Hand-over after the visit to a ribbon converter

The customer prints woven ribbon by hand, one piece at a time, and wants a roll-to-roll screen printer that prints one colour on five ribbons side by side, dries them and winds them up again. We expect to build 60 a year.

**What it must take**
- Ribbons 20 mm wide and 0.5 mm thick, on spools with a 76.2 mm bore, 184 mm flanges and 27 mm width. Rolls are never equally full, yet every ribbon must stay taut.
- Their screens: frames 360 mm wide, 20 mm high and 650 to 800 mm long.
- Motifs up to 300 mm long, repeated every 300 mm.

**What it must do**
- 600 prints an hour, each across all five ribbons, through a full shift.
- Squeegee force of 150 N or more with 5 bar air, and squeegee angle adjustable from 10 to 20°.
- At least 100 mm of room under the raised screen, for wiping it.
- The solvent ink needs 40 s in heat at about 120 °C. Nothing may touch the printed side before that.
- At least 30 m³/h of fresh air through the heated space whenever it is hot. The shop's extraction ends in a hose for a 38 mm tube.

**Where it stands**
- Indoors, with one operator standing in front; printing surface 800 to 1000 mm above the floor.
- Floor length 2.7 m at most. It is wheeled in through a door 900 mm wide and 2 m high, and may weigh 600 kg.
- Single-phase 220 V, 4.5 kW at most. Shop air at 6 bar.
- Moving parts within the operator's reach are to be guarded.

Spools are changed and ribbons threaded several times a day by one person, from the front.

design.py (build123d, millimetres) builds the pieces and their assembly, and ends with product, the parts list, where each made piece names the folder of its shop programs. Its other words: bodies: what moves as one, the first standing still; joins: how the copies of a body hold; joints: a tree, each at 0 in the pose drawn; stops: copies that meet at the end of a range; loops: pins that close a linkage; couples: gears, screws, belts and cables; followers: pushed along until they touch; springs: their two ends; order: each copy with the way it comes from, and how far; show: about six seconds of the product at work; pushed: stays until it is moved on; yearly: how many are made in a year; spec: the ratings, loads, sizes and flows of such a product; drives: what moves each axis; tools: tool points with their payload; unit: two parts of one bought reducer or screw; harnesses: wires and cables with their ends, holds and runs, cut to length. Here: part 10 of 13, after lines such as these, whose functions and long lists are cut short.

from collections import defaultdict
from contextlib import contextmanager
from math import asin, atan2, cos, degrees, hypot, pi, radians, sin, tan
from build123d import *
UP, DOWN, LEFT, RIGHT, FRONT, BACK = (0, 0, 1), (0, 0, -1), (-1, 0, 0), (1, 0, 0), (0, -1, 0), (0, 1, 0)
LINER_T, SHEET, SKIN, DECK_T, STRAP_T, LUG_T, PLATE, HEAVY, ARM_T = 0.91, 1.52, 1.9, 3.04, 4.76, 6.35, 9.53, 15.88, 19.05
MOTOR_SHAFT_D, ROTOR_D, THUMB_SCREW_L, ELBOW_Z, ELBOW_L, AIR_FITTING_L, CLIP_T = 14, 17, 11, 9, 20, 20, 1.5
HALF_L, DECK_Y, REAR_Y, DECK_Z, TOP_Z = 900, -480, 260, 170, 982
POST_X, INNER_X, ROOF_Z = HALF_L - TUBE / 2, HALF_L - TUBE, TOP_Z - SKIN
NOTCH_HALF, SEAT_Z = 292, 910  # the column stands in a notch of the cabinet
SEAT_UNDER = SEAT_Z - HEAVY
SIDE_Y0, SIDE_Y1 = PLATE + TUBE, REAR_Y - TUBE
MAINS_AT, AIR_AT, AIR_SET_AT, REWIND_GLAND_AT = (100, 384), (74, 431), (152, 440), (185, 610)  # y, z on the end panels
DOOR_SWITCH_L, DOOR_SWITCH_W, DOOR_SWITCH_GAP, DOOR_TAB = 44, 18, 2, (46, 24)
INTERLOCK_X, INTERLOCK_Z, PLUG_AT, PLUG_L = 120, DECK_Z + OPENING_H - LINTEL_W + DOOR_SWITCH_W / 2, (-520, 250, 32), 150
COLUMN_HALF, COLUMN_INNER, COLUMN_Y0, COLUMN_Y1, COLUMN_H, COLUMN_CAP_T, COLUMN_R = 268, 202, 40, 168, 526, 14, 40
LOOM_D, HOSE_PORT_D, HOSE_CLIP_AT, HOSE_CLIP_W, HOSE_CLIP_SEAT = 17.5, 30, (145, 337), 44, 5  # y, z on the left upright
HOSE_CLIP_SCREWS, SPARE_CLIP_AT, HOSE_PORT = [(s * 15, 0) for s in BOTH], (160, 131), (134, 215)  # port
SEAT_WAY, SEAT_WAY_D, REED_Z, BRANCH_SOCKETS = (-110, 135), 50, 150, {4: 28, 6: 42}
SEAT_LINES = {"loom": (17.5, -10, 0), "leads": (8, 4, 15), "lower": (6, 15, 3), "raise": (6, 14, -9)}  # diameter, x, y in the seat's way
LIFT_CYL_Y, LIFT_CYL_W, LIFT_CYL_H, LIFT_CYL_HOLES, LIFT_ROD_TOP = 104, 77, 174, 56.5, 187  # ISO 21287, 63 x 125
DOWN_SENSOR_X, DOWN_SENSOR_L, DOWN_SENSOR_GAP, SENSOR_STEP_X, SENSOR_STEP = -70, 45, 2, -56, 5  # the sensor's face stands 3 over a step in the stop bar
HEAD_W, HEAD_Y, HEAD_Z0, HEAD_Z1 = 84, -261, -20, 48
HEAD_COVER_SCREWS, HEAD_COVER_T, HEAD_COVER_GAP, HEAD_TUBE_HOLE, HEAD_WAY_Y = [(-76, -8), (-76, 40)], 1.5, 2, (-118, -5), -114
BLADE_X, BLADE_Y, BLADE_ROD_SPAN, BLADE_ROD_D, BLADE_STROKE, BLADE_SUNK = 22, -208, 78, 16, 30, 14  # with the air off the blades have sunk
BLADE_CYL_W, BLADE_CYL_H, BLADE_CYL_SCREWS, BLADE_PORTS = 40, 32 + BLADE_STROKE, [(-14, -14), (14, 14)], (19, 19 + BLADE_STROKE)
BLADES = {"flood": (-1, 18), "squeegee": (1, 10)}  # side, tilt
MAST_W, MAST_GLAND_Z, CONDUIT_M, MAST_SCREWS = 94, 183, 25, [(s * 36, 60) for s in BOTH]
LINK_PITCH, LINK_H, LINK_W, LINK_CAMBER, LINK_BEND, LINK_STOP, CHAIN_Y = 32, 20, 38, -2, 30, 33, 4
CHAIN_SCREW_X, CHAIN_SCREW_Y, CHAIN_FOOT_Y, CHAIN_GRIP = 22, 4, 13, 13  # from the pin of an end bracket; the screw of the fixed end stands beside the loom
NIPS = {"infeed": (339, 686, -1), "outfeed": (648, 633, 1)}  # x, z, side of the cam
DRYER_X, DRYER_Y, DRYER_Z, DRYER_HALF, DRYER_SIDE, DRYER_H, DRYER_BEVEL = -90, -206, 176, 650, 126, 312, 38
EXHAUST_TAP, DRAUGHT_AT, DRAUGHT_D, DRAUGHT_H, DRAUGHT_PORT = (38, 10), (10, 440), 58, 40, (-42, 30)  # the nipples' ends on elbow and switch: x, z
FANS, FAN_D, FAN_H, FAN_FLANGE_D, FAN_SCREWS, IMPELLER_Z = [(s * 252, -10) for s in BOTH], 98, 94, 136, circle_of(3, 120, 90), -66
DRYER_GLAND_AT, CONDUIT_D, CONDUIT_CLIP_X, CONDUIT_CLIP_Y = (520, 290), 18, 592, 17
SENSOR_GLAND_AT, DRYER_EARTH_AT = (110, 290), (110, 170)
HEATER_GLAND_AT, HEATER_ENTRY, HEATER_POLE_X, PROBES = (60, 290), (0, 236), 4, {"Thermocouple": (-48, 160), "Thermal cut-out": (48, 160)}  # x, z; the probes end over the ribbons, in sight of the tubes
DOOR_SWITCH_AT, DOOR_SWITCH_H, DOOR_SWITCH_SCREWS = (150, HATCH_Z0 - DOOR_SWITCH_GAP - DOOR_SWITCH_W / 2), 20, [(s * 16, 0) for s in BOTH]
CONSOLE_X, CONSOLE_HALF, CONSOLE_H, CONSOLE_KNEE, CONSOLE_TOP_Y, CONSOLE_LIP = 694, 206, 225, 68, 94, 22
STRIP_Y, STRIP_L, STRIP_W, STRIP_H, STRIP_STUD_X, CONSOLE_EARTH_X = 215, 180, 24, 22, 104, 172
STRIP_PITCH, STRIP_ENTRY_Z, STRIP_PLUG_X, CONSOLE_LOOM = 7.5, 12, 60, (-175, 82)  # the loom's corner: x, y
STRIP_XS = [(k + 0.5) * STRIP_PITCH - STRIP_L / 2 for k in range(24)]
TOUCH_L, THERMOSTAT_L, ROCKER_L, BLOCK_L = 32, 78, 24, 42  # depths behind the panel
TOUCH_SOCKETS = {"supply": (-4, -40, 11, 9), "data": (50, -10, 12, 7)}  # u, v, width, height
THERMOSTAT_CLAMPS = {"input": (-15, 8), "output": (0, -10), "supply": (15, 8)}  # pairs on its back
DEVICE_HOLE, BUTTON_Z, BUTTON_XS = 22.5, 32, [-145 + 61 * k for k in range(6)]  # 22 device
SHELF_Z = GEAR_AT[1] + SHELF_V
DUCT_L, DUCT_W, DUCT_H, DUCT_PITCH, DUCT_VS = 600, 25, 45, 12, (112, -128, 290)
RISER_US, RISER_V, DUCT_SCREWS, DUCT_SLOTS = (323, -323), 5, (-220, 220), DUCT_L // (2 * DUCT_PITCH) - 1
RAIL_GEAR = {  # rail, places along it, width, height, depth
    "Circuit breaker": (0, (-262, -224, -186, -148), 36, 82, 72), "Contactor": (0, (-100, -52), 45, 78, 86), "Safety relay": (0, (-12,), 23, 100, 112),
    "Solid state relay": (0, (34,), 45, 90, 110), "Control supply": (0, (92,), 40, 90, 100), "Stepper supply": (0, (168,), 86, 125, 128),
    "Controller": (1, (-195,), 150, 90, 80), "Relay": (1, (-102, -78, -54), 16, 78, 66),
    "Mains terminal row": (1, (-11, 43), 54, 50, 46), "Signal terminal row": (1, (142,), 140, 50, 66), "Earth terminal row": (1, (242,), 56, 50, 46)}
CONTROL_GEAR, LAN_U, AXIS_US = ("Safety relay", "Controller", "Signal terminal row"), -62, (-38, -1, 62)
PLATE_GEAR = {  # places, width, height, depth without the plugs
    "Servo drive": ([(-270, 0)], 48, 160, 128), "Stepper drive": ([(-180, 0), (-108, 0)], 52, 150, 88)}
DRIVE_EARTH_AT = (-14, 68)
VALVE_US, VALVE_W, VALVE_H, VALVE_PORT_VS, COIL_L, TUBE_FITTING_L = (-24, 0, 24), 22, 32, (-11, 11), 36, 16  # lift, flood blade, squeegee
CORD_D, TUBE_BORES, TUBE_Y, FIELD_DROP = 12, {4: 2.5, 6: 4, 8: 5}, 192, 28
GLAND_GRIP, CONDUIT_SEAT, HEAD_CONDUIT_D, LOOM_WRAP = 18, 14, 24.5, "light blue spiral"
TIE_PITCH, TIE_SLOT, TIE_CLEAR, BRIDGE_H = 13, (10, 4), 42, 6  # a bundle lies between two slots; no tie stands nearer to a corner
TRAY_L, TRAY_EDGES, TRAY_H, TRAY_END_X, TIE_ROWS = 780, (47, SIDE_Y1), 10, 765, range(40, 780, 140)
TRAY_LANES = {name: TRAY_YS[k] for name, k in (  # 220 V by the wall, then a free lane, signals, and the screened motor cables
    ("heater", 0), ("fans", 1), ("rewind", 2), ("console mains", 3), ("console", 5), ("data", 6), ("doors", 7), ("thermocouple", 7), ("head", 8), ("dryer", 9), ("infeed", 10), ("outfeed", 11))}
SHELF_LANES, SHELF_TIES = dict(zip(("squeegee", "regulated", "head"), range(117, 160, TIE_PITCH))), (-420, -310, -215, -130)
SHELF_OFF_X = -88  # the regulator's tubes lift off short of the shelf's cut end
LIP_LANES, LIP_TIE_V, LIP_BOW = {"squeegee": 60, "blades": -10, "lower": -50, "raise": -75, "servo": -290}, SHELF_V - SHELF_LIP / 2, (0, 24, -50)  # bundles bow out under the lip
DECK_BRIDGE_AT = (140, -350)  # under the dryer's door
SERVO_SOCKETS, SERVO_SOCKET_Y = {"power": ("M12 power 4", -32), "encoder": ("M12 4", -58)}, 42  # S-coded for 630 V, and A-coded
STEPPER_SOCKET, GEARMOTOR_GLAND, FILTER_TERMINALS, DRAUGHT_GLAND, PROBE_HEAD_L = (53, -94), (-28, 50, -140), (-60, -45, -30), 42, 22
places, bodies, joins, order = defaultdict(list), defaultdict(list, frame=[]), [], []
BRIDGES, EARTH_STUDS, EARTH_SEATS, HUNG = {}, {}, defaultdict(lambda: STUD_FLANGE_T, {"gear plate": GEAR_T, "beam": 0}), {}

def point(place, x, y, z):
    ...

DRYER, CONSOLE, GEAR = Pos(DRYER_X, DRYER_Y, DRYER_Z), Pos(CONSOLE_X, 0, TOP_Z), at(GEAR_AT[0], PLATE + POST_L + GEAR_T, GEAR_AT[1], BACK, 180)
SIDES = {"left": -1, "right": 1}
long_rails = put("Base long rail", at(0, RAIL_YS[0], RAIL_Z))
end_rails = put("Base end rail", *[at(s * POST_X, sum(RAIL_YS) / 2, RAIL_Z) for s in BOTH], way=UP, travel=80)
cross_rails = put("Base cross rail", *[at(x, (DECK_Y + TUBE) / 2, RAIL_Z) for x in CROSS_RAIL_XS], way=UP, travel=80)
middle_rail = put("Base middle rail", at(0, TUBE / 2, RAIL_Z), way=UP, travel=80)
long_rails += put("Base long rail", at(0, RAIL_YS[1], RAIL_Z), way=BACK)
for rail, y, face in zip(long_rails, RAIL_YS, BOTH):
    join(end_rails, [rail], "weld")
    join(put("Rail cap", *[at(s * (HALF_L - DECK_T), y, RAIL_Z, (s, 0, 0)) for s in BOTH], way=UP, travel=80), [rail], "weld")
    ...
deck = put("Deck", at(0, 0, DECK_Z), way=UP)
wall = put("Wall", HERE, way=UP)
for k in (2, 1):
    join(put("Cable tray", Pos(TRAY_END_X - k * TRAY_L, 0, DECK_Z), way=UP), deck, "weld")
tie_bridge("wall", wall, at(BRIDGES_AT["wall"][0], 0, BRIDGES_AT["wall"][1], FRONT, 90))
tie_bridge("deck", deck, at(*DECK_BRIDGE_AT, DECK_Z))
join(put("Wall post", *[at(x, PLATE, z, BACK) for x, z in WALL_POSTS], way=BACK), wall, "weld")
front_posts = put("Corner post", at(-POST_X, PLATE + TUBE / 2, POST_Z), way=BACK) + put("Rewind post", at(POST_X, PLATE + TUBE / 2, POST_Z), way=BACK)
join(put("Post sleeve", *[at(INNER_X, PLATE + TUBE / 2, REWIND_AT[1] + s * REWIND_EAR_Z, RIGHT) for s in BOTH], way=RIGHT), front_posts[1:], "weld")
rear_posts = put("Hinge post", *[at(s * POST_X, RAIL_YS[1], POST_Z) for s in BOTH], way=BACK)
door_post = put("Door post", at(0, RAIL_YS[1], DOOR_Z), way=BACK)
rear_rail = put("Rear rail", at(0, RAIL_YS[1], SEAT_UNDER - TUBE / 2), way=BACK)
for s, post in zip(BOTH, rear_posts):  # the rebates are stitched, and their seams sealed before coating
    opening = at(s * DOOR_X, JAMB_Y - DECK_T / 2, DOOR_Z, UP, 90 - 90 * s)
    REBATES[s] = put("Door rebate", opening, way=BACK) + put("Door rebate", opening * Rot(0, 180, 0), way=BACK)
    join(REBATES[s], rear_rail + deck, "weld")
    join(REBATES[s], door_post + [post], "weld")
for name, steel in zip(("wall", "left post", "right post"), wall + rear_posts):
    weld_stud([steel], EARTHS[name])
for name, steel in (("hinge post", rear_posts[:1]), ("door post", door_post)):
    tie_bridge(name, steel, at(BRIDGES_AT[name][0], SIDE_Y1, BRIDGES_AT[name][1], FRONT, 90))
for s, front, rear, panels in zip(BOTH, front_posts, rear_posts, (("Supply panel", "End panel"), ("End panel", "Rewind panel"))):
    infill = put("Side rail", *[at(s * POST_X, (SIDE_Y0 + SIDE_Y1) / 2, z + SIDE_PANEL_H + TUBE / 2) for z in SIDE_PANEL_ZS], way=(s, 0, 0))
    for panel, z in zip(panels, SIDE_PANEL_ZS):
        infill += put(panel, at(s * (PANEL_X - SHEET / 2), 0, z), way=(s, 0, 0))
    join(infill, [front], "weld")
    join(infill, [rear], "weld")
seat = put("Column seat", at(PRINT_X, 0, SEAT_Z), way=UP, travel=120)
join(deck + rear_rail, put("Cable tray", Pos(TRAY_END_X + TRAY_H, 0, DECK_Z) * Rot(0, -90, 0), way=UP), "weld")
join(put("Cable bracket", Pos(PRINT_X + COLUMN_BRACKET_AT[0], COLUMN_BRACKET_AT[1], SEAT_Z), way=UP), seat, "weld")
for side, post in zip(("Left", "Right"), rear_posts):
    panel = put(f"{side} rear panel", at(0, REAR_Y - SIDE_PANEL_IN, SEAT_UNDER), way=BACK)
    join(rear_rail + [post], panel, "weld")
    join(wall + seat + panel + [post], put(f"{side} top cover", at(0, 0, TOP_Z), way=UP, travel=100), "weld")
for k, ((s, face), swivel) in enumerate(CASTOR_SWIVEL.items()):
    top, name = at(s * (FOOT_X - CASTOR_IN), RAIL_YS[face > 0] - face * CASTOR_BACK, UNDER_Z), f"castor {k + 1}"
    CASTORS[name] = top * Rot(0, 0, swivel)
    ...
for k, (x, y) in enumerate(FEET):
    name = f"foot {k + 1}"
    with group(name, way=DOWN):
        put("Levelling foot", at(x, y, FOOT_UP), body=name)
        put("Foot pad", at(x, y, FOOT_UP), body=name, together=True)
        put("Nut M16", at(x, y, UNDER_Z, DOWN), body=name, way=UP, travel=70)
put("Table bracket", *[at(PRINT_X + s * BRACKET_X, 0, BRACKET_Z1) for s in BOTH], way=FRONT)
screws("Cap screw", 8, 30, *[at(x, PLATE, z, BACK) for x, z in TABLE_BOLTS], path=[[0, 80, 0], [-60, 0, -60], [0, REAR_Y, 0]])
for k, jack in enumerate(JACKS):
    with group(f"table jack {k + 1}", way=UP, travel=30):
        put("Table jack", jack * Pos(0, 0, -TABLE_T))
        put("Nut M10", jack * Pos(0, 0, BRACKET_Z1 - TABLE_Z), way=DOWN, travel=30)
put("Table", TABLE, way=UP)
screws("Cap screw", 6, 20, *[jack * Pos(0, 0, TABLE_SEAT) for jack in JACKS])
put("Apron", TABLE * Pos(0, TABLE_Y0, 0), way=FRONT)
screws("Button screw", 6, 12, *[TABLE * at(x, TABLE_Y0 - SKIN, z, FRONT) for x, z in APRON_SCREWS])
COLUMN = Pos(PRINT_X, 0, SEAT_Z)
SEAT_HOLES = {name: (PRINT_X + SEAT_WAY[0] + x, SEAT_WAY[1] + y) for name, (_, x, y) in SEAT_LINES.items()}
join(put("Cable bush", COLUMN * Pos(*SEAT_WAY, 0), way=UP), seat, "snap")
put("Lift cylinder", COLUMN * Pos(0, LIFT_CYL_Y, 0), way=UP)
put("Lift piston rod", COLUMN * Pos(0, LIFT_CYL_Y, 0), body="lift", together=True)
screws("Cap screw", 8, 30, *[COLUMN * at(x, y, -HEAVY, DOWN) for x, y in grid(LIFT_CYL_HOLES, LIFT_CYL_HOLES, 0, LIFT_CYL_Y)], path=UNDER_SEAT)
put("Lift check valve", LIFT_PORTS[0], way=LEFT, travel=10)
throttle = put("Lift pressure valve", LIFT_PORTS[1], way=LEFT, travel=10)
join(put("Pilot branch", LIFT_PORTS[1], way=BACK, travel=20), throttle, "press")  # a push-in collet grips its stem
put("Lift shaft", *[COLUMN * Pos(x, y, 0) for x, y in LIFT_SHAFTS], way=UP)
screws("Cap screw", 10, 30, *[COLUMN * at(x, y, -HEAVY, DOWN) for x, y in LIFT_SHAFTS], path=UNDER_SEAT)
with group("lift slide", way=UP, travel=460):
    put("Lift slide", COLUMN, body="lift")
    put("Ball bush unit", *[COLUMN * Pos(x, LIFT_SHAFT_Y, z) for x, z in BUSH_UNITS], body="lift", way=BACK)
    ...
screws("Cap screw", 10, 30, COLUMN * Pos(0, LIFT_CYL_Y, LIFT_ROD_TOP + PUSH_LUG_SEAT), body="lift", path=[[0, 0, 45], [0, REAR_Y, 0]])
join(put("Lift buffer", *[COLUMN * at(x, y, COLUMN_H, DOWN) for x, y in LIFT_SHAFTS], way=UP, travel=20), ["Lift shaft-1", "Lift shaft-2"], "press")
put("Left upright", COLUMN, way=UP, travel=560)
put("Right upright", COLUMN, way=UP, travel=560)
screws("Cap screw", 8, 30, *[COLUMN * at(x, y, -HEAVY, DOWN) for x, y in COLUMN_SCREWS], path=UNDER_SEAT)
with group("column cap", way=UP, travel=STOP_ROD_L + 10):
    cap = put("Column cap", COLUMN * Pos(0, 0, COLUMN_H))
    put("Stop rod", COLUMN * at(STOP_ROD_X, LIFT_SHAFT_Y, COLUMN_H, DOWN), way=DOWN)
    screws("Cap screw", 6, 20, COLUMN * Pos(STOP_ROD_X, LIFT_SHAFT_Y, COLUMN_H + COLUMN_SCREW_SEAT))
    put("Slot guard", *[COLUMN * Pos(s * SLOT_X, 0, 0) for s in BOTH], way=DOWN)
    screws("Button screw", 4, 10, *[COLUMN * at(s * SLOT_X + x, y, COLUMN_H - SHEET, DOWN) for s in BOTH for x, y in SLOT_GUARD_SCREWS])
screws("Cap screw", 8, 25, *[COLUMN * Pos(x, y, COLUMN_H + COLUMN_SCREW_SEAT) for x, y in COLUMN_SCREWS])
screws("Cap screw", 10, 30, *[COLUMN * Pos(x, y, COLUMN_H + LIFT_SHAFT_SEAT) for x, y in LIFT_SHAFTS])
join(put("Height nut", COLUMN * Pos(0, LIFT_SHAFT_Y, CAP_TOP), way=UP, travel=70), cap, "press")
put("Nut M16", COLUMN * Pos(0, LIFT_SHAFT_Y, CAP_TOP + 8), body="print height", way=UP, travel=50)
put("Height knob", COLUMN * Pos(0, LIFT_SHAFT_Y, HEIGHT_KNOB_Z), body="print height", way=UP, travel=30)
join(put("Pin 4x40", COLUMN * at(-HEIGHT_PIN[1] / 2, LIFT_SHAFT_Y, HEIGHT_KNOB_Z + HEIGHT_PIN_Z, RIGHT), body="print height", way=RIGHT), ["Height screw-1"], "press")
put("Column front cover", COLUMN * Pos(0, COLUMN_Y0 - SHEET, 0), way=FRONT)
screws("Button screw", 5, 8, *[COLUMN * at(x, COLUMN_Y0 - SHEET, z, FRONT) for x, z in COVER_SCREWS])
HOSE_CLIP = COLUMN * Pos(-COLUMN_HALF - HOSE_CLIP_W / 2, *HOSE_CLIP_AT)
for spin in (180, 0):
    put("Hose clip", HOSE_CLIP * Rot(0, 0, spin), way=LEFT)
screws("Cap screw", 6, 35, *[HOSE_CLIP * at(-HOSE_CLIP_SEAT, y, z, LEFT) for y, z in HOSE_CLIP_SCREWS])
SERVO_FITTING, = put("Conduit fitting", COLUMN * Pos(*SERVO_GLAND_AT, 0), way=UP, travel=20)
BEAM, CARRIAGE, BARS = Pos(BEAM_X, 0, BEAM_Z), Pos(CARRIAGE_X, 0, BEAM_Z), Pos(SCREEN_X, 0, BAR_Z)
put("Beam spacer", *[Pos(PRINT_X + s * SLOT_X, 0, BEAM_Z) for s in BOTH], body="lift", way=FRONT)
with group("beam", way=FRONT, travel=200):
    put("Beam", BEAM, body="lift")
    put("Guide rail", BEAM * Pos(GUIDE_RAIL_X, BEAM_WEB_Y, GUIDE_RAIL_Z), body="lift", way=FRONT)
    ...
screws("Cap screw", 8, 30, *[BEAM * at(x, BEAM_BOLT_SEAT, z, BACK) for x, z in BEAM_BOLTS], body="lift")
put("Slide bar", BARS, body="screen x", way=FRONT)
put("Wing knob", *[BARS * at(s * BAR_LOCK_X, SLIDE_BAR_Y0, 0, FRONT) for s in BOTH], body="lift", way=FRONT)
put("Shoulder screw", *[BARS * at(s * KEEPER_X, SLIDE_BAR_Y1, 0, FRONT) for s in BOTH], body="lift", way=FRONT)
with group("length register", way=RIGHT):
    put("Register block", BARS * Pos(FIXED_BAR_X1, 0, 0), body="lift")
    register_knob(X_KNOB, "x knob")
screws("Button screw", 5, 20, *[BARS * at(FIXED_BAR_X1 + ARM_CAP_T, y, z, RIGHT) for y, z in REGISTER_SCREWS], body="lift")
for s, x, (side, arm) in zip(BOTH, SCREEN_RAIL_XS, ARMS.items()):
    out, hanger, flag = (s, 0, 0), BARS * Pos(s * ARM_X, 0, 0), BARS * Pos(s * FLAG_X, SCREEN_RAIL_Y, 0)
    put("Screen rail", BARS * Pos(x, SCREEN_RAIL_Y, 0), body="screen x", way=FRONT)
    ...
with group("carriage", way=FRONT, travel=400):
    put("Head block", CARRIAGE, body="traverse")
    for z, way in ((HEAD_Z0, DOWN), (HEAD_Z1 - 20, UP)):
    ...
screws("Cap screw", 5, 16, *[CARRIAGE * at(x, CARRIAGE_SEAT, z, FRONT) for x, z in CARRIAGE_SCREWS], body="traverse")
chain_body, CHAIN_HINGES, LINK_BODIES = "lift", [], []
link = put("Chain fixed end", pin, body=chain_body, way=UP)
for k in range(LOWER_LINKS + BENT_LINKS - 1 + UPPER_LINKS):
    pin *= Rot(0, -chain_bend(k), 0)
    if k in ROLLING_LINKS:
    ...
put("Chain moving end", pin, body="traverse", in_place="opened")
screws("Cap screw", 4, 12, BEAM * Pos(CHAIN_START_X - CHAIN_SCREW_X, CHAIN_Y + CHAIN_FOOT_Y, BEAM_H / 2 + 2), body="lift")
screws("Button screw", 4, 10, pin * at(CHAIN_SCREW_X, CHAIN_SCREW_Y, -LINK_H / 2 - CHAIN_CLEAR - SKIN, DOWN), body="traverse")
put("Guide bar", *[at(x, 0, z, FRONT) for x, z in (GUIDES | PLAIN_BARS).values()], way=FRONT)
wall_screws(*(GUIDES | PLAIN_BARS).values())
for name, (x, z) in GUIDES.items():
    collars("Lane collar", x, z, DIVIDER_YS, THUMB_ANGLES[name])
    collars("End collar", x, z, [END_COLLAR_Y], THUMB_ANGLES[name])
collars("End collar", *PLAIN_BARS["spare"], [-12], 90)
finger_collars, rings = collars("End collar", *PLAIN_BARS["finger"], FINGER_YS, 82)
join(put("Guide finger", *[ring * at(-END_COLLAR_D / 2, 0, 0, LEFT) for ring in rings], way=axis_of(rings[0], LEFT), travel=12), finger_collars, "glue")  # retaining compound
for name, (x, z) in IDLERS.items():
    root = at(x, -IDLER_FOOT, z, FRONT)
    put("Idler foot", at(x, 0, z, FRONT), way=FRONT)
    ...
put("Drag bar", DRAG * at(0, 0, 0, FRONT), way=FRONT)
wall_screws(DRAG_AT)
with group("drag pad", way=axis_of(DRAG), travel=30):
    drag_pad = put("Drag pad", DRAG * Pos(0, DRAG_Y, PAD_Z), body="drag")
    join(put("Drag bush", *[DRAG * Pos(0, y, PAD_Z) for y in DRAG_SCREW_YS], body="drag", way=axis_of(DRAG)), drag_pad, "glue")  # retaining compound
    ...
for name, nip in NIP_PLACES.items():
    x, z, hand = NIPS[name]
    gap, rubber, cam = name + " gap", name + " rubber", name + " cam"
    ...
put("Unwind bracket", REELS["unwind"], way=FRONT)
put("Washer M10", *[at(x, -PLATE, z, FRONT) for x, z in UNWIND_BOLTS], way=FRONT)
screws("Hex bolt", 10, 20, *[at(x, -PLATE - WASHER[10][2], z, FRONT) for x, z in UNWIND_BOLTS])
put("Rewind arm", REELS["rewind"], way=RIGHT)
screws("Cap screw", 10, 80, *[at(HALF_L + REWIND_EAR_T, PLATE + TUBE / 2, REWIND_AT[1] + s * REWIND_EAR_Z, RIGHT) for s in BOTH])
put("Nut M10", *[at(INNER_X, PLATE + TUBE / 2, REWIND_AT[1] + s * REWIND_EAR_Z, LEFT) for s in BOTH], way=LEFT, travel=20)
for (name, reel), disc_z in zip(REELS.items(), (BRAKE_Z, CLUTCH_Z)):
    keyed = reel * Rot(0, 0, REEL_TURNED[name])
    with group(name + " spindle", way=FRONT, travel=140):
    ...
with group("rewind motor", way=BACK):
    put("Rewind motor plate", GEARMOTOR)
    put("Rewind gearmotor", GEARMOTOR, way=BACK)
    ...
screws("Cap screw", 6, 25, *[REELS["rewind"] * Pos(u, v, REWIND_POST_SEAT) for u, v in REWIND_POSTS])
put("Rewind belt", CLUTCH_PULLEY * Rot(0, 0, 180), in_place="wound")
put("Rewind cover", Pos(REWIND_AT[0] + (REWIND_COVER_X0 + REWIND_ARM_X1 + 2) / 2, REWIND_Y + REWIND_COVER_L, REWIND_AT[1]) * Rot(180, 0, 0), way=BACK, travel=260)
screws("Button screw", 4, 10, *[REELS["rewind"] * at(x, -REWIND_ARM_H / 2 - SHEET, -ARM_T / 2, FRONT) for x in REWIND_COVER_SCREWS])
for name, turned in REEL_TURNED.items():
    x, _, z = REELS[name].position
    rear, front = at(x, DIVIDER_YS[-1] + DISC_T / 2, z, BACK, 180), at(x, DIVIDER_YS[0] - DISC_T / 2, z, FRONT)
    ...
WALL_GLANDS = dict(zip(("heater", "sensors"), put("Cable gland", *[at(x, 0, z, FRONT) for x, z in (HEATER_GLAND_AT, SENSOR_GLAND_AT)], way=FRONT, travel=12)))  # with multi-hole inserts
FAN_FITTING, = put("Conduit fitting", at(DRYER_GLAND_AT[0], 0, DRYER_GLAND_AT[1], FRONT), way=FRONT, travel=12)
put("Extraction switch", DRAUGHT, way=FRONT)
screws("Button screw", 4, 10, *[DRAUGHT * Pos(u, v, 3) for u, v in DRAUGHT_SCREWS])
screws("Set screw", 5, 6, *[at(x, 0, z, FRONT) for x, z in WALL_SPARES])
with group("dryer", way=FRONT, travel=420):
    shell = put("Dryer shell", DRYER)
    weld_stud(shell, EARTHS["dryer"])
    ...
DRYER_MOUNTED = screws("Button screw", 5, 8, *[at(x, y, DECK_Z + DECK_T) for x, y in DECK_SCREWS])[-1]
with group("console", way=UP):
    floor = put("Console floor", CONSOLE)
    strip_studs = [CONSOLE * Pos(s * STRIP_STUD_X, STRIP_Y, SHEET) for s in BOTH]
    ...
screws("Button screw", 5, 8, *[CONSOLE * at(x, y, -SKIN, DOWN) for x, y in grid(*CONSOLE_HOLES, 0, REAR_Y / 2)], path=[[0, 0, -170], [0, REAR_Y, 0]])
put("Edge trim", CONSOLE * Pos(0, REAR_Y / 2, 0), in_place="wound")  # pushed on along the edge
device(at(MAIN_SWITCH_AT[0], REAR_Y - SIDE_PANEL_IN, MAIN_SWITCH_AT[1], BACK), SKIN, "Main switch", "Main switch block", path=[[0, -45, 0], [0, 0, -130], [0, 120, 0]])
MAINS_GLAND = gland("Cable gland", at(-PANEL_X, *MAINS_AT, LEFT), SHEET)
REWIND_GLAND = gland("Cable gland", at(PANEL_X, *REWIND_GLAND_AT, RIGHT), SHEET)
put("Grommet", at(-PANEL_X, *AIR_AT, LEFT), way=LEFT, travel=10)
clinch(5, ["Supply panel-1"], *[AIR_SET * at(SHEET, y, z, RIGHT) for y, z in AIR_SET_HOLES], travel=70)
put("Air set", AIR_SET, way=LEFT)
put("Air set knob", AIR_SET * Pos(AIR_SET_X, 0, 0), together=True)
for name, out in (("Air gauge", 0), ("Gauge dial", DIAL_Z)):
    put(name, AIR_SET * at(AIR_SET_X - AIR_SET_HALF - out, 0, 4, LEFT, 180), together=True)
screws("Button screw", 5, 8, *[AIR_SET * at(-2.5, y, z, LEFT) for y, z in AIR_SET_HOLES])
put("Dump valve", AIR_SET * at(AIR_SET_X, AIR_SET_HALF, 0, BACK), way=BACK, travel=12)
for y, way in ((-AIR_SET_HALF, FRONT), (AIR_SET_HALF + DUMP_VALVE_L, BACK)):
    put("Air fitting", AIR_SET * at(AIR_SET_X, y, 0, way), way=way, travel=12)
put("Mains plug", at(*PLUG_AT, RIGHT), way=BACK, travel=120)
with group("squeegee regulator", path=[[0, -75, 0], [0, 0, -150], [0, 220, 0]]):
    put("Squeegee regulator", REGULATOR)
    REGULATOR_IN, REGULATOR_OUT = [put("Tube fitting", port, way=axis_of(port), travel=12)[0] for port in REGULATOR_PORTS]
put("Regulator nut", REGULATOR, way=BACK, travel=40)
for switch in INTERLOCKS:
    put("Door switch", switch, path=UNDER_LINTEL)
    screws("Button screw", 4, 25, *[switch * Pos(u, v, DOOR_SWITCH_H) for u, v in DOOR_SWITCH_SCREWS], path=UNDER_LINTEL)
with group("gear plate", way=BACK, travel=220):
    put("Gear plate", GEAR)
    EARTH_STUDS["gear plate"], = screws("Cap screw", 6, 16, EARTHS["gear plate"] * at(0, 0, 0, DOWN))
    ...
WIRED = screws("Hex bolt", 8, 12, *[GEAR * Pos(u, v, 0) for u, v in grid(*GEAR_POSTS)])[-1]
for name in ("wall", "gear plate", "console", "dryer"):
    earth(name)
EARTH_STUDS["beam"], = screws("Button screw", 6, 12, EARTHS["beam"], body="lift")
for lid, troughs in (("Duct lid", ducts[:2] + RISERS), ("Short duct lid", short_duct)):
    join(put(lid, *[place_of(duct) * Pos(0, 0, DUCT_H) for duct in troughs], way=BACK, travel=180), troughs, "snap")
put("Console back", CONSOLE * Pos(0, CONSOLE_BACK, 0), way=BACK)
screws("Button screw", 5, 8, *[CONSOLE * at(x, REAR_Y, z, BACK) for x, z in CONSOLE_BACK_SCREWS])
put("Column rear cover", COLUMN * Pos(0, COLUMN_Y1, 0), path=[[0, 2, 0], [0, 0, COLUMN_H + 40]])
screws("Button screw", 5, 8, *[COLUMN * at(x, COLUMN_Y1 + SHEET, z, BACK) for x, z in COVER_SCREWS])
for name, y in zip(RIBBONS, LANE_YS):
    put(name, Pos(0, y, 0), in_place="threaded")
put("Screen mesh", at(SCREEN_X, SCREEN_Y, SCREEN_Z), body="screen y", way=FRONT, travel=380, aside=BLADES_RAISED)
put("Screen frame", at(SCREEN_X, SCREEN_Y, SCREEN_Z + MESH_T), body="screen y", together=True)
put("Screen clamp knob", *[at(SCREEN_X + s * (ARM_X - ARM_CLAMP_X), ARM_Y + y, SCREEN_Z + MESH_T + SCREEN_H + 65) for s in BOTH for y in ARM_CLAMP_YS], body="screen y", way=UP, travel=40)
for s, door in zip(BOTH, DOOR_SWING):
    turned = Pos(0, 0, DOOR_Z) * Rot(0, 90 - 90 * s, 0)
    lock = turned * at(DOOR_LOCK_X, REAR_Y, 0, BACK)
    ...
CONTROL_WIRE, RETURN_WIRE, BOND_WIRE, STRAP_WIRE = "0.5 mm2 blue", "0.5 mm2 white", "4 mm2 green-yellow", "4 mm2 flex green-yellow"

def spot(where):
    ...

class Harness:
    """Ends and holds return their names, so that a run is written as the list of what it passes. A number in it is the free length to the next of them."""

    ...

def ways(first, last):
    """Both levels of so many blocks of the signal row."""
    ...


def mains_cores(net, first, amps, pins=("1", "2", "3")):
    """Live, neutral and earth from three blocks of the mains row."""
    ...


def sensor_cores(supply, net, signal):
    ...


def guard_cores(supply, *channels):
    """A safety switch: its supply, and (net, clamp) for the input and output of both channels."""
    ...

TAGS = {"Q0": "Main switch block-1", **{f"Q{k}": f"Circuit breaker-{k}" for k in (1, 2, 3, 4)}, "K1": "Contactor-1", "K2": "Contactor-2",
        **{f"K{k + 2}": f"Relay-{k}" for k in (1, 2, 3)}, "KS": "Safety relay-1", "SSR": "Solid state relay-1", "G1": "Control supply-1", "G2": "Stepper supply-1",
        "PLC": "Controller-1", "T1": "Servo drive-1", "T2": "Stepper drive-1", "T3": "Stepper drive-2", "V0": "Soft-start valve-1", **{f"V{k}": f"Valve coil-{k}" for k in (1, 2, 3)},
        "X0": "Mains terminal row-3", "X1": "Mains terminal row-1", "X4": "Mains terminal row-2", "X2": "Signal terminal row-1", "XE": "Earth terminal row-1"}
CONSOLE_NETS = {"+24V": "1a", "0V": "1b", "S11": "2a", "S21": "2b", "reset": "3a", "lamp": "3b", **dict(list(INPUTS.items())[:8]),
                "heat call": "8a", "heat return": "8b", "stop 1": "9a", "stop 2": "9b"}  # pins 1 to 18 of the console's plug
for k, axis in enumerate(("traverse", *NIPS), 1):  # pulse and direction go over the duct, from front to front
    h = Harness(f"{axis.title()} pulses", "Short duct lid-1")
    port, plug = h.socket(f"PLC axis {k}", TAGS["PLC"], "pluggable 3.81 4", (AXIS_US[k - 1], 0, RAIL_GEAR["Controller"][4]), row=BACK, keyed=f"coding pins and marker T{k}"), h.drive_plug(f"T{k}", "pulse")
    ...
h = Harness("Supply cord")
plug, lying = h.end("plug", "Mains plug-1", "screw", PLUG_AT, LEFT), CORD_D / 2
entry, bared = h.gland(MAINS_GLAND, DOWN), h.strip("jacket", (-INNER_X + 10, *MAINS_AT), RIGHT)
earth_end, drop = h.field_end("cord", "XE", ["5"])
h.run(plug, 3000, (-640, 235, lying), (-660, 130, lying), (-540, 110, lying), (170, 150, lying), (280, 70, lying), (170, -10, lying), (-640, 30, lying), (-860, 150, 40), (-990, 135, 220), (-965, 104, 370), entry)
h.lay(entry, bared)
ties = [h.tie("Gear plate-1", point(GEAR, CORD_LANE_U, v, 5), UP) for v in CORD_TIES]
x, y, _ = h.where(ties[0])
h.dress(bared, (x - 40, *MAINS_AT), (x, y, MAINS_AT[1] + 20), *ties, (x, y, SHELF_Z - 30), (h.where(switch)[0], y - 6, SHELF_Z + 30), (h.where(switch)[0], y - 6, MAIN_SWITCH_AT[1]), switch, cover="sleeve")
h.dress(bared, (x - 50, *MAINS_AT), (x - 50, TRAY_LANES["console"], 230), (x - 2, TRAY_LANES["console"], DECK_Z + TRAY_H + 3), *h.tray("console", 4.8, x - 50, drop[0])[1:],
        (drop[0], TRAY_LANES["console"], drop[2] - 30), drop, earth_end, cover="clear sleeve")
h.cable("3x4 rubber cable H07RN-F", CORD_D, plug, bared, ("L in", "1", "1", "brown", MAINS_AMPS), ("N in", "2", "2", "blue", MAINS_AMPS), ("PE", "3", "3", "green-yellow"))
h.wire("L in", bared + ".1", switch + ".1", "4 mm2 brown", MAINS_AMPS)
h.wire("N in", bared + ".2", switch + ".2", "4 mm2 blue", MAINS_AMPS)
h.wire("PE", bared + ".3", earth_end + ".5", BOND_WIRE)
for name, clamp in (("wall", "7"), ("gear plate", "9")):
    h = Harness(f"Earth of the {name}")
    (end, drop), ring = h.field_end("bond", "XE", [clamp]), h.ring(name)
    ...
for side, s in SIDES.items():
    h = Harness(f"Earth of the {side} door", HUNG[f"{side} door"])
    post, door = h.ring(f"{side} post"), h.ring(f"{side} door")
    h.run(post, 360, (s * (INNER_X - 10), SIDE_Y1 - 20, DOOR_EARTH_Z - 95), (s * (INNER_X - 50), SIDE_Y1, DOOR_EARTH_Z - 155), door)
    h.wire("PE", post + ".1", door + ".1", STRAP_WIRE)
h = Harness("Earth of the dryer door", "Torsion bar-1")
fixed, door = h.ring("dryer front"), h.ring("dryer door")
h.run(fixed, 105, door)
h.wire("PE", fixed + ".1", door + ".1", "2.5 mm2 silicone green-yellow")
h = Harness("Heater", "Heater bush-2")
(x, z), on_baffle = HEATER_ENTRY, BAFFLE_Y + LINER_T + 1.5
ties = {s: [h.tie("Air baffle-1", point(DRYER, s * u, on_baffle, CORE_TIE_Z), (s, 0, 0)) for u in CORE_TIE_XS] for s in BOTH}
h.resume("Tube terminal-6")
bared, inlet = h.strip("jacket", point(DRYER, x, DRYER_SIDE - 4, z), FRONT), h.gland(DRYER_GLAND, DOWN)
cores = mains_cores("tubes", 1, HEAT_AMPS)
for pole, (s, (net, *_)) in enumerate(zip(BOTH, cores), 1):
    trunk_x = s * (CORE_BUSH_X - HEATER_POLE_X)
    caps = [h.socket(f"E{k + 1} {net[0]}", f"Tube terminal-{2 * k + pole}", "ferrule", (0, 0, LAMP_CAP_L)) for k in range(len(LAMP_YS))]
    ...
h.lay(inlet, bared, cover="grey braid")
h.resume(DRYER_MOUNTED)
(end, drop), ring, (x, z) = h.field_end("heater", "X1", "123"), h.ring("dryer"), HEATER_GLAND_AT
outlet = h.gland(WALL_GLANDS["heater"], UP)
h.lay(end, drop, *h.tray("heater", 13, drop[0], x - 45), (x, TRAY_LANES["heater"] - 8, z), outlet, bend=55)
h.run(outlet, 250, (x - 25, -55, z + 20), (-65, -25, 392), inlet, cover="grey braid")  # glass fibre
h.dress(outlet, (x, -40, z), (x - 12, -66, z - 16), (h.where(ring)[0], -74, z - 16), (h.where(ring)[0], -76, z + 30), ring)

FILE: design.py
h.cable("2x2.5 silicone cable", 9, end, bared, *cores[:2])
h.wire("PE", end + ".3", ring + ".1", "2.5 mm2 silicone green-yellow")

# ---- Dryer fans: their white leads lie on the roof, and go down its end in a conduit
h = Harness("Dryer fans", DRYER_MOUNTED)
(end, drop), (x, z), roof = h.field_end("fans", "X4", "123456"), DRYER_GLAND_AT, DRYER_H + 5
outlet, clip = h.grip(FAN_FITTING, (0, 0, CONDUIT_SEAT / 2)), h.grip("Conduit clip-2", (0, 0, CONDUIT_D / 2 + 2), LEFT)
mouth = h.fork(point(DRYER, CONDUIT_CLIP_X - 20, 0, DRYER_H + CONDUIT_D / 2 + 2), LEFT)
h.lay(end, drop, *h.tray("fans", 11.2, drop[0], x), (x, TRAY_LANES["fans"], z), outlet, bend=52, cover="ties")
h.run(outlet, 420, *[point(DRYER, *corner) for corner in ((630, 145, 135), (666, 130, 215), (665, 85, 305), (640, 22, DRYER_H + 14))], clip, cover="conduit 13")
h.lay(clip, mouth, cover="conduit 13")
for k, (length, *way) in enumerate(([825, (450, 34, roof), (FANS[1][0], 70, roof), (-60, 25, roof)], [280, (420, 4, roof + 4)]), 1):
    fan = h.socket(f"M{k + 4}", f"Fan motor-{k}", "lead", (FAN_D / 2, 0, 34), RIGHT, BACK)
    h.run(mouth, length, *[point(DRYER, *corner) for corner in way], fan)
    cores = mains_cores("dryer fans", 3 * k - 2, 0.3)
    h.cable("2x0.75 white silicone cable", 5.5, end, fan, *cores[:2])
    h.cable("1x0.75 white silicone cable", 3.5, end, fan, cores[2])

# ---- Dryer sensors: door switch, cut-out and extraction switch lie in series with the heat contactor's coil; the thermocouple's lead runs unbroken to its controller
h = Harness("Dryer sensors")
(end, drop), (x, z) = h.field_end("dryer", "X2", ways(22, 26)), SENSOR_GLAND_AT
inside, outlet, outside = h.fork((x, 110, z), FRONT), h.gland(WALL_GLANDS["sensors"], UP), h.fork((x, -32, z), FRONT)
door = h.socket("B5", "Door switch-1", "lead", (DOOR_SWITCH_L / 2, 0, DOOR_SWITCH_H / 2), RIGHT, BACK)
couple, cutout = [h.socket(tag, name + "-1", "lead", (0, 0, PROBE_HEAD_L)) for tag, name in zip(("B8", "B9"), PROBES)]
draught = h.socket("B10", "Extraction switch-1", "screw", (DRAUGHT_GLAND, 0, DRAUGHT_H / 2), RIGHT, BACK)
meter = h.socket("TC input", "Thermostat-1", "screw", (*THERMOSTAT_CLAMPS["input"], -THERMOSTAT_L), DOWN, BACK, pitch=7)
h.lay(end, drop, *h.tray("dryer", 10.4, drop[0], x), (x, TRAY_LANES["dryer"] - 15, z), inside, outlet, outside, bend=50)
under = DECK_Z + 2.3
h.lay(outside, (x, -56, z), (x, -56, under), (x, -110, under), (x + 105, -290, under), (x + 105, DECK_BRIDGE_AT[1], under), h.bridge("deck", 4.6, LEFT), door, cover="grey sleeve")
tie = h.bridge("wall", 9.8)
bx, by, bz = h.where(tie)
spread = h.fork((bx, by, bz + 20), UP)
h.lay(outside, (x, -58, z), (bx, -58, z + 50), (bx, by, bz - 35), tie)
h.lay(tie, spread)
h.dress(spread, (bx, by, DRAUGHT_AT[1]), draught)
part = h.fork((10, -22, 375), LEFT)
h.lay(spread, (bx, by, bz + 45), (bx - 50, -45, bz + 45), (50, -22, 375), part)
for probe in (couple, cutout):
    h.lay(part, (h.where(probe)[0] + 22, -22, 375), h.ahead(probe, 36), probe)
way = h.rise("thermocouple", 4, x + 90)
tx, ty, _ = h.where(way[-1])
h.dress(inside, (x, ty, z), (x + 60, ty, z), *way, (tx, ty, TOP_Z + 45), (tx + 40, ty + 35, TOP_Z + 65), h.ahead(meter, 50), meter)
h.cable("6x0.14 grey cable", 4, end, door, *guard_cores(22, ("+24V safe", "23b"), ("heat chain 1", "24b"), ("+24V", "23a"), ("dryer shut", "24a")))
h.cable("2x0.5 silicone cable", 5, end, cutout, ("heat chain 1", "25b", "1", "brown", 0.25), ("heat chain 2", "25a", "2", "blue", 0.25))
h.cable("2x0.5 cable", 5, end, draught, ("heat chain 2", "26a", "1", "brown", 0.25), ("heat chain 3", "26b", "2", "blue", 0.25))
h.cable("2x0.25 screened type K thermocouple cable", 4, couple, meter, ("K plus", "1", "1", "green"), ("K minus", "2", "2", "white"))

# ---- Feed steppers, rewind gearmotor and filter fan
for k, name in enumerate(NIPS, 1):
    h = Harness(name.title() + " motor")
    plug, motor = h.drive_plug(f"T{k + 1}", "motor"), h.socket(f"M{k + 1}", f"Feed stepper-{k}", "M12 power 4", (0, -STEPPER_SOCKET[0], STEPPER_SOCKET[1]), FRONT, keyed="T-coded; it reaches only its own motor")
    h.lay(plug, h.ahead(plug, 78), *h.tray(name, 7.5, h.where(plug)[0], h.where(motor)[0]), h.ahead(motor, 100), motor, bend=62)
    h.cable("4x1.0 screened cable", 7.5, plug, motor, *[(f"{phase} {name}", str(n), str(n), colour, 6) for n, (phase, colour) in enumerate(zip(("A+", "A-", "B+", "B-"), ("brown", "white", "blue", "black")), 1)])
h = Harness("Rewind motor")
end, drop = h.field_end("rewind", "X1", "456")
motor, outlet = h.socket("M4", "Rewind gearmotor-1", "screw", GEARMOTOR_GLAND, LEFT, UP), h.gland(REWIND_GLAND, UP)
way = h.tray("rewind", 11, drop[0], TRAY_END_X - 135)  # then between wall and third tray, and up that tray's back
x, (_, y, z), gap = TRAY_END_X + SHEET + 5.5, way[-1], (PLATE + TRAY_EDGES[0]) / 2
ties = [h.tie("Cable tray-3", (x, y, DECK_Z + u), UP) for u in TIE_ROWS[1:3]]
h.lay(end, drop, *way, (x - 75, gap, z), (x + 50, gap, z), (x, y, z + 125), *ties, (x, y, h.where(ties[1])[2] + 70), (x + 70, *REWIND_GLAND_AT), outlet, bend=48)
h.run(outlet, 138, motor)
h.cable("3x1.5 rubber cable H07RN-F", 11, end, motor, *mains_cores("rewind", 4, 0.6))
h = Harness("Filter fan")
(end, drop), post = h.field_end("filter fan", "X4", "789"), h.bridge("hinge post", 6)
h.lay(end, drop, *h.tray("heater", 6, drop[0], -INNER_X + 15), (*h.where(post)[:2], DECK_Z + 14), post, bend=35)
h.resume(HUNG["left door"])
door, fan = h.bridge("left door", 6), h.socket("M7", "Filter fan-1", "screw", FILTER_TERMINALS, LEFT, BACK)
h.run(post, 295, (-INNER_X + 35, SIDE_Y1 - 25, 370), door)
h.lay(door, (*h.where(door)[:2], h.where(door)[2] + 12), h.ahead(fan, 30), fan)
h.cable("3x0.75 flex cable", 6, end, fan, *mains_cores("filter fan", 7, 0.1))

# ---- To the console: 220 V with its earth, the control cable, and the touch screen's data
h = Harness("Console mains")
(end, drop), ring = h.field_end("console", "X1", "789"), h.ring("console")
meter = h.socket("TC supply", "Thermostat-1", "ferrule", (*THERMOSTAT_CLAMPS["supply"], -THERMOSTAT_L), DOWN, BACK, pitch=7)
way = h.rise("console mains", 10.2, drop[0])
x, y, z = Vector(h.where(way[-1])) + (0, 9, 0)
fork = h.fork((x, y, TOP_Z + 25), UP)
h.lay(end, drop, *way, (x, y, z + 52), fork, bend=48)
h.lay(fork, (x, y, TOP_Z + 50), (h.where(meter)[0], 165, TOP_Z + 60), h.ahead(meter, 45), meter)
h.dress(fork, (x, y, TOP_Z + 38), (h.where(ring)[0], 130, TOP_Z + 25), (*h.ahead(ring, 30)[:2], TOP_Z + 6), ring)
h.cable("2x0.75 cable", 6, end, meter, *mains_cores("control", 7, 0.05)[:2])
h.wire("PE", end + ".9", ring + ".1", BOND_WIRE)
h = Harness("Console control")
end, drop = h.field_end("console", "X2", ways(1, 9))
plug = h.socket("X3 plug", "Terminal strip-1", "D-sub 25", (STRIP_PLUG_X, -STRIP_W / 2, STRIP_ENTRY_Z), FRONT)
h.lay(end, drop, *h.rise("console", 10.5, drop[0]), (h.where(plug)[0], TRAY_LANES["console"] - 4, h.where(plug)[2]), plug, bend=46)
h.cable("18x0.5 cable, numbered cores", 10.5, end, plug, *[(net, clamp, str(k), "black", 0.5 if k < 3 else 0.05) for k, (net, clamp) in enumerate(CONSOLE_NETS.items(), 1)])
h = Harness("Touch screen data")
port = h.socket("PLC LAN", TAGS["PLC"], "RJ45", (LAN_U, 0, RAIL_GEAR["Controller"][4]))
screen = h.socket("HMI LAN", "Touch panel-1", "RJ45", (*TOUCH_SOCKETS["data"][:2], -TOUCH_L), DOWN)
way = h.rise("data", 6, -10)
(x, y, _), (px, py, _) = h.where(way[-1]), h.ahead(port, 52)
h.lay(port, h.ahead(port, 58), (px + 70, py - 10, 260), *way, (x, y, TOP_Z + 50), (x - 60, y + 20, TOP_Z + 65), h.ahead(screen, 75), screen, bend=35)
h.cable("Cat6 screened patch cable", 6, port, screen)

# ---- In the console: from the terminal strip, round the cable way, to the devices
h = Harness("Console", "Terminal strip-1")
low, behind = SHEET + BRIDGE_H + 5.5, STRIP_Y + STRIP_W / 2 + 20
STRIP_WAYS = [*list(CONSOLE_NETS)[2:], *["+24V"] * 5, *["0V"] * 3]

strip_ends = [h.socket(f"X3 {k + 1}", "Terminal strip-1", "ferrule", ((k + 0.5) * 4 * STRIP_PITCH - STRIP_L / 2, STRIP_W / 2, STRIP_ENTRY_Z), BACK,
                       pins={str(n + 1): spot(point(places["Terminal strip"][0], STRIP_XS[n], STRIP_W / 2, STRIP_ENTRY_Z)) for n in range(4 * k, 4 * k + 4)}) for k in range(len(STRIP_WAYS) // 4)]
buttons = [h.socket(f"S{k}", f"Button block-{k}" if k else "Emergency block-1", "ferrule", (0, 0, BLOCK_L), pitch=6) for k in range(len(BUTTON_XS))]
desk = [h.socket("HMI supply", "Touch panel-1", "pluggable 5.08 2", (*TOUCH_SOCKETS["supply"][:2], -TOUCH_L), DOWN),
        h.socket("S6", "Selector block-1", "ferrule", (0, 0, BLOCK_L), pitch=6), h.socket("H1", "Pilot lamp block-1", "ferrule", (0, 0, BLOCK_L), pitch=6),
        *[h.socket(f"S{k + 6}", f"Rocker frame-{k}", "spade 6.3", (0, 0, -ROCKER_L), DOWN, BACK, pitch=10) for k in (1, 2)],
        h.socket("TC output", "Thermostat-1", "ferrule", (*THERMOSTAT_CLAMPS["output"], -THERMOSTAT_L), DOWN, BACK, pitch=7)]
limbs = defaultdict(list)
for end in buttons + desk:
    x = h.where(end)[0] - CONSOLE_X
    limbs[min(BUTTON_XS, key=lambda u: abs(u - x))].append([end, h.ahead(end, 26)])
trunk = [strip_ends[-1], (h.where(strip_ends[-1])[0], behind, TOP_Z + low)]
for end in strip_ends[-2::-1]:
    fork = h.fork((h.where(end)[0], behind, TOP_Z + low), LEFT)
    h.dress(*trunk, fork)
    h.dress(end, fork)
    trunk = [fork]
trunk += [point(CONSOLE, CONSOLE_LOOM[0], behind, low), h.bridge("console", 11), point(CONSOLE, *CONSOLE_LOOM, low)]
for x in BUTTON_XS:
    fork = h.fork(point(CONSOLE, x, CONSOLE_LOOM[1], low), RIGHT)
    h.dress(*trunk, fork, cover="ties")
    for limb in limbs[x]:
        h.dress(*limb, fork)
    trunk = [fork]
for k, (net, second) in enumerate(zip(STRIP_WAYS, ("S0.1", "S0.3", "S1.4", "H1.2", *[f"S{k}.2" for k in range(1, 9)], "TC output.1", "TC output.2", "S0.2", "S0.4",
                                                   "HMI supply.1", "H1.1", "S1.3", "S1.1", "S6.1", "HMI supply.2", "S7.3", "S8.3"))):
    h.wire(net, f"{strip_ends[k // 4]}.{k + 1}", second, RETURN_WIRE if net == "0V" else CONTROL_WIRE, 0.25 if second.startswith("HMI") else 0.05)
for k in (1, 2, 3, 4, 6, 7):
    h.wire("+24V", f"S{k}.1", f"S{k + 1}.1", CONTROL_WIRE, 0.05)


def up_the_riser(h, way, side, level, out, *onward):
    """From the last tie of a way in the tray into the foot of the control riser, and out of its side at the top."""
    x, y, z = point(GEAR, RISER_US[1] + 5 * side, DUCT_VS[2], level)
    under = DECK_Z + TRAY_H + 14 + level / 2
    h.lay(*way[:-1], cover="ties")
    h.dress(*way[-2:], (x, way[-1][1], under), (x, y, under), (x, y, z), (out, y, z), *onward, **{"in": RISERS[1]})


# ---- Interlocks of the rear doors
h = Harness("Door interlocks")
(end, drop), tie = h.field_end("doors", "X2", ways(10, 15)), h.bridge("door post", 10)
x, y, z = h.where(tie)
fork = h.fork((x, y, z + 15), UP)
up_the_riser(h, [end, drop, *h.tray("doors", 10, drop[0], -150)], 1, 10, -35, (x, 130, z - 45), (x, y, z - 45), tie)
h.lay(tie, fork)
for k, s, channels in ((2, -1, (("stop 1", "10a"), ("door 1", "12a"), ("stop 2", "10b"), ("door 2", "12b"))), (3, 1, (("door 1", "13a"), ("S12", "15a"), ("door 2", "13b"), ("S22", "15b")))):
    switch = h.socket(f"B{k + 4}", f"Door switch-{k}", "lead", (s * DOOR_SWITCH_L / 2, 0, DOOR_SWITCH_H / 2), (s, 0, 0), BACK)
    h.dress(fork, (x, y, INTERLOCK_Z), (s * 40, y, INTERLOCK_Z), h.ahead(switch, 20), switch)
    h.cable("6x0.25 cable", 5, end, switch, *guard_cores(3 * k + 5, *channels))

# ---- Print head: four blade tubes and the leads of both stroke sensors go through column, lift loop, cable chain and conduit; two leads stay in the column
h = Harness("Print head")
end, drop = h.field_end("head", "X2", ways(16, 21))
(lx, ly), (sx, sy) = SEAT_HOLES["loom"], SEAT_HOLES["leads"]
valves = [h.socket(f"air {k}", fitting, "fitting", (0, 0, TUBE_FITTING_L)) for k, fitting in enumerate([*VALVE_FITTINGS[2:5], REGULATOR_OUT], 1)]
leads, tubes, loom = h.fork((sx + 30, SHELF_LANES["head"], SHELF_Z + 4.8), LEFT), h.fork((h.where(valves[0])[0], TUBE_Y, 590), UP), h.fork((lx, ly, SEAT_UNDER - 16), UP)
shelf = h.shelf("head", 9.6, -54, sx + 30)[:-1]
up_the_riser(h, [end, drop, *h.tray("head", 9.6, drop[0], -130)], -1, 20, -54, (*shelf[0][:2], SHELF_Z - 22), (*shelf[0][:2], SHELF_Z + 12), shelf[1])
h.lay(*shelf[1:], leads)
h.lay(leads, (lx, ly + 5, SHELF_Z + 4.8), loom)
for valve, y in zip(valves, (TUBE_Y + 4, TUBE_Y - 8, TUBE_Y + 4)):
    x, _, z = h.where(valve)
    h.lay(valve, (x, y, z), tubes, bend=35)
tie = h.lip("blades", 14)
h.lay(tubes, Vector(h.where(tie)) + LIP_BOW, tie, (*h.where(tie)[:2], SHELF_Z + 22), (lx - 10, ly, SHELF_Z + 30), loom, bend=32, cover="spiral")
x, y, z = h.ahead(valves[3], 26)
shelf = h.shelf("regulated", 7.6, SHELF_OFF_X, lx)
h.lay(valves[3], (x, y, z), (x, 170, SEAT_UNDER - 28), *shelf[:2], cover="spiral")  # past the edges of seat and shelf
h.lay(*shelf[1:], loom)
clip, beam_clip = h.grip("Hose clip-1"), h.grip("Conduit clip-1", (0, 0, CONDUIT_D / 2 + 2), LEFT)
fixed, moving = h.grip("Chain fixed end-1", (-CHAIN_GRIP, 0, 0), RIGHT), h.grip("Chain moving end-1", (CHAIN_GRIP, 0, 0), RIGHT)
bush, mast, pocket_top = h.grip("Cable bush-1", (*SEAT_LINES["loom"][1:], 1.5)), h.gland(MAST_FITTING, UP), h.fork(point(CARRIAGE, 0, HEAD_WAY_Y - 8, HEAD_Z1 - 12), DOWN)
h.lay(loom, bush)
tie = h.bracket("Cable bracket-1", 0, LOOM_D)
x, y, _ = h.where(tie)
h.lay(bush, (lx, ly, SEAT_Z + 30), (x, y, SEAT_Z + 105), tie, (x, y, SEAT_Z + 165), (x, HOSE_PORT[0], SEAT_Z + HOSE_PORT[1]), point(COLUMN, -COLUMN_HALF - 32, *HOSE_PORT), point(HOSE_CLIP, 0, 0, -40), clip, bend=32, cover=LOOM_WRAP)
h.run(clip, 315, (-634, 80, 1315), (-682, 24, 1246), beam_clip, cover=LOOM_WRAP)
h.lay(beam_clip, fixed)
h.run(fixed, len(LINK_BODIES) * LINK_PITCH + 2 * CHAIN_GRIP, moving, chain=True)  # they lie side by side, unwrapped
h.run(moving, 240, *[point(CARRIAGE, *corner) for corner in ((-76, 10, 168), (-45, 15, 138), (-6, 8, 165))], mast, cover="ties")
h.run(mast, 184, point(CARRIAGE, 0, HEAD_WAY_Y - 12, MAST_GLAND_Z - 40), pocket_top, cover="conduit 18")
for k, (blade, (s, _)) in enumerate(BLADES.items()):
    grommet = h.grip(f"Head grommet-{k + 1}", (0, 0, -2))
    h.lay(pocket_top, point(CARRIAGE, 0, *HEAD_TUBE_HOLE), grommet)
    for n, (name, z, length) in enumerate(zip(("up", "down"), BLADE_PORTS, (175, 210)), 2 * k):
        port = h.socket(f"{blade} {name}", f"Blade throttle-{n + 1}", "fitting", (ELBOW_L, 0, ELBOW_Z), RIGHT, BACK)
        h.run(grommet, length, point(CARRIAGE, s * 82, -108 + z / 3, 18 + z / 2), point(CARRIAGE, s * 58, BLADE_Y + 55, HEAD_Z1 + z - 2), port)
        h.tube(6, valves[n], port)
    sensor = h.socket(f"B{k + 1}", f"Stroke sensor-{k + 1}", "lead", (0, -14, 23))
    h.lay(pocket_top, *[point(CARRIAGE, *corner) for corner in ((s * 4, HEAD_WAY_Y + 14, 5), (s * 6, HEAD_WAY_Y + 14, HEAD_Z0 - 18))], h.ahead(sensor, 22), sensor)
    h.cable("3x0.25 robot cable", 4, end, sensor, *sensor_cores(16 + 2 * k, f"stroke {list(SIDES)[k]}", "17" + "ab"[k]))
down, up = h.socket("B3", "Head-down sensor-1", "lead", (0, 0, -DOWN_SENSOR_L), DOWN), h.socket("B4", "Lift cylinder-1", "lead", (-15, LIFT_CYL_W / 2 + 2.2, REED_Z - 14), DOWN)
upper, fork = h.bracket("Cable bracket-1", 3, 5.6), h.fork((sx, sy, SEAT_Z + 25), UP)
x, y, z = h.where(upper)
h.lay(leads, (sx, sy, SHELF_Z + 4.8), h.grip("Cable bush-1", (*SEAT_LINES["leads"][1:], 1.5)), fork)
h.dress(fork, (sx, sy, SEAT_Z + 50), (h.where(up)[0], y, SEAT_Z + 50), h.ahead(up, 25), up)
h.lay(fork, (sx, sy, SEAT_Z + 50), (x, y, z - 25), upper, cover="spiral")
h.run(upper, 265, point(COLUMN, -65, 140, 235), down, cover="spiral")
h.cable("3x0.25 robot cable", 4, end, down, *sensor_cores(19, "head down", "20a"))
h.cable("3x0.25 cable", 4, end, up, *sensor_cores(21, "head up", "20b"))

# ---- Traverse servo: motor cable, encoder cable and the beam's earth rise behind the column, apart from the sensor leads, in a bow of conduit that follows the lift
h = Harness("Traverse servo")
power, encoder, ring = h.drive_plug("T1", "motor"), h.drive_plug("T1", "encoder", exit=LEFT), h.ring("beam")
bond = h.socket("T1 earth", TAGS["T1"], "ferrule", (*DRIVE_EARTH_AT, PLATE_GEAR["Servo drive"][3]))
x = h.where(power)[0]
fork = h.fork((x - 4, 214, 680), UP)
h.run(power, 168, (x, 236, 590), fork)
h.run(encoder, 220, (x - 58, 218, 560), fork)
h.dress(bond, h.ahead(bond, 25), fork)
outlet, tie = h.gland(SERVO_FITTING, UP), h.bracket(SERVO_BRACKET, 2, HEAD_CONDUIT_D, DOWN)
lip = h.lip("servo", 14)
x, y, _ = h.where(lip)
h.lay(fork, Vector(h.where(lip)) + LIP_BOW, lip, (x, y, SHELF_Z + 26), (*h.where(outlet)[:2], SHELF_Z + 26), outlet, bend=45, cover="spiral")
h.run(outlet, 590, (-390, 215, 1120), (-540, 235, 1190), tie, cover="conduit 18")
x, y, z = h.where(tie)
spread = h.fork((x, y - 12, z), FRONT)
h.lay(tie, spread)
sockets = [h.socket("M1 " + name, "Traverse servo-1", plug, (0, -SERVO_SOCKET_Y, along), FRONT, UP, exit=BACK) for name, (plug, along) in SERVO_SOCKETS.items()]
for plug, length in zip(sockets, (73, 77)):
    h.run(spread, length, plug)
rx, ry, rz = h.ahead(ring, 36)
h.dress(spread, (x, y - 28, z), (rx, y - 55, rz), (rx, ry + 3, rz), ring)
h.cable("4x0.75 screened robot cable", 7, power, sockets[0], *[(phase, str(n), str(n), colour, 2.8) for n, (phase, colour) in enumerate(zip("UVW", ("brown", "black", "grey")), 1)], ("PE", "4", "4", "green-yellow"))
h.cable("4x0.25 screened twisted-pair robot cable", 5.5, encoder, sockets[1],
        ("+5V encoder", "7", "1", "brown", 0.15), ("0V encoder", "8", "3", "blue", 0.15), ("SD+", "5", "2", "white", 0.02), ("SD-", "4", "4", "black", 0.02))
h.wire("PE", bond + ".1", ring + ".1", STRAP_WIRE)


# ---- Air
def air_line(name, d, first, second):
    """A tube between two push-in sockets (copy, mouth, way out)."""
    h = Harness(name)
    ends = [h.socket(tag, copy, "fitting", mouth, out, BACK) for tag, (copy, mouth, out) in zip(("from", "to"), (first, second))]
    h.tube(d, *ends)
    return h, *ends


def push_in(copy):
    return copy, (0, 0, AIR_FITTING_L if copy.startswith("Air") else TUBE_FITTING_L), UP
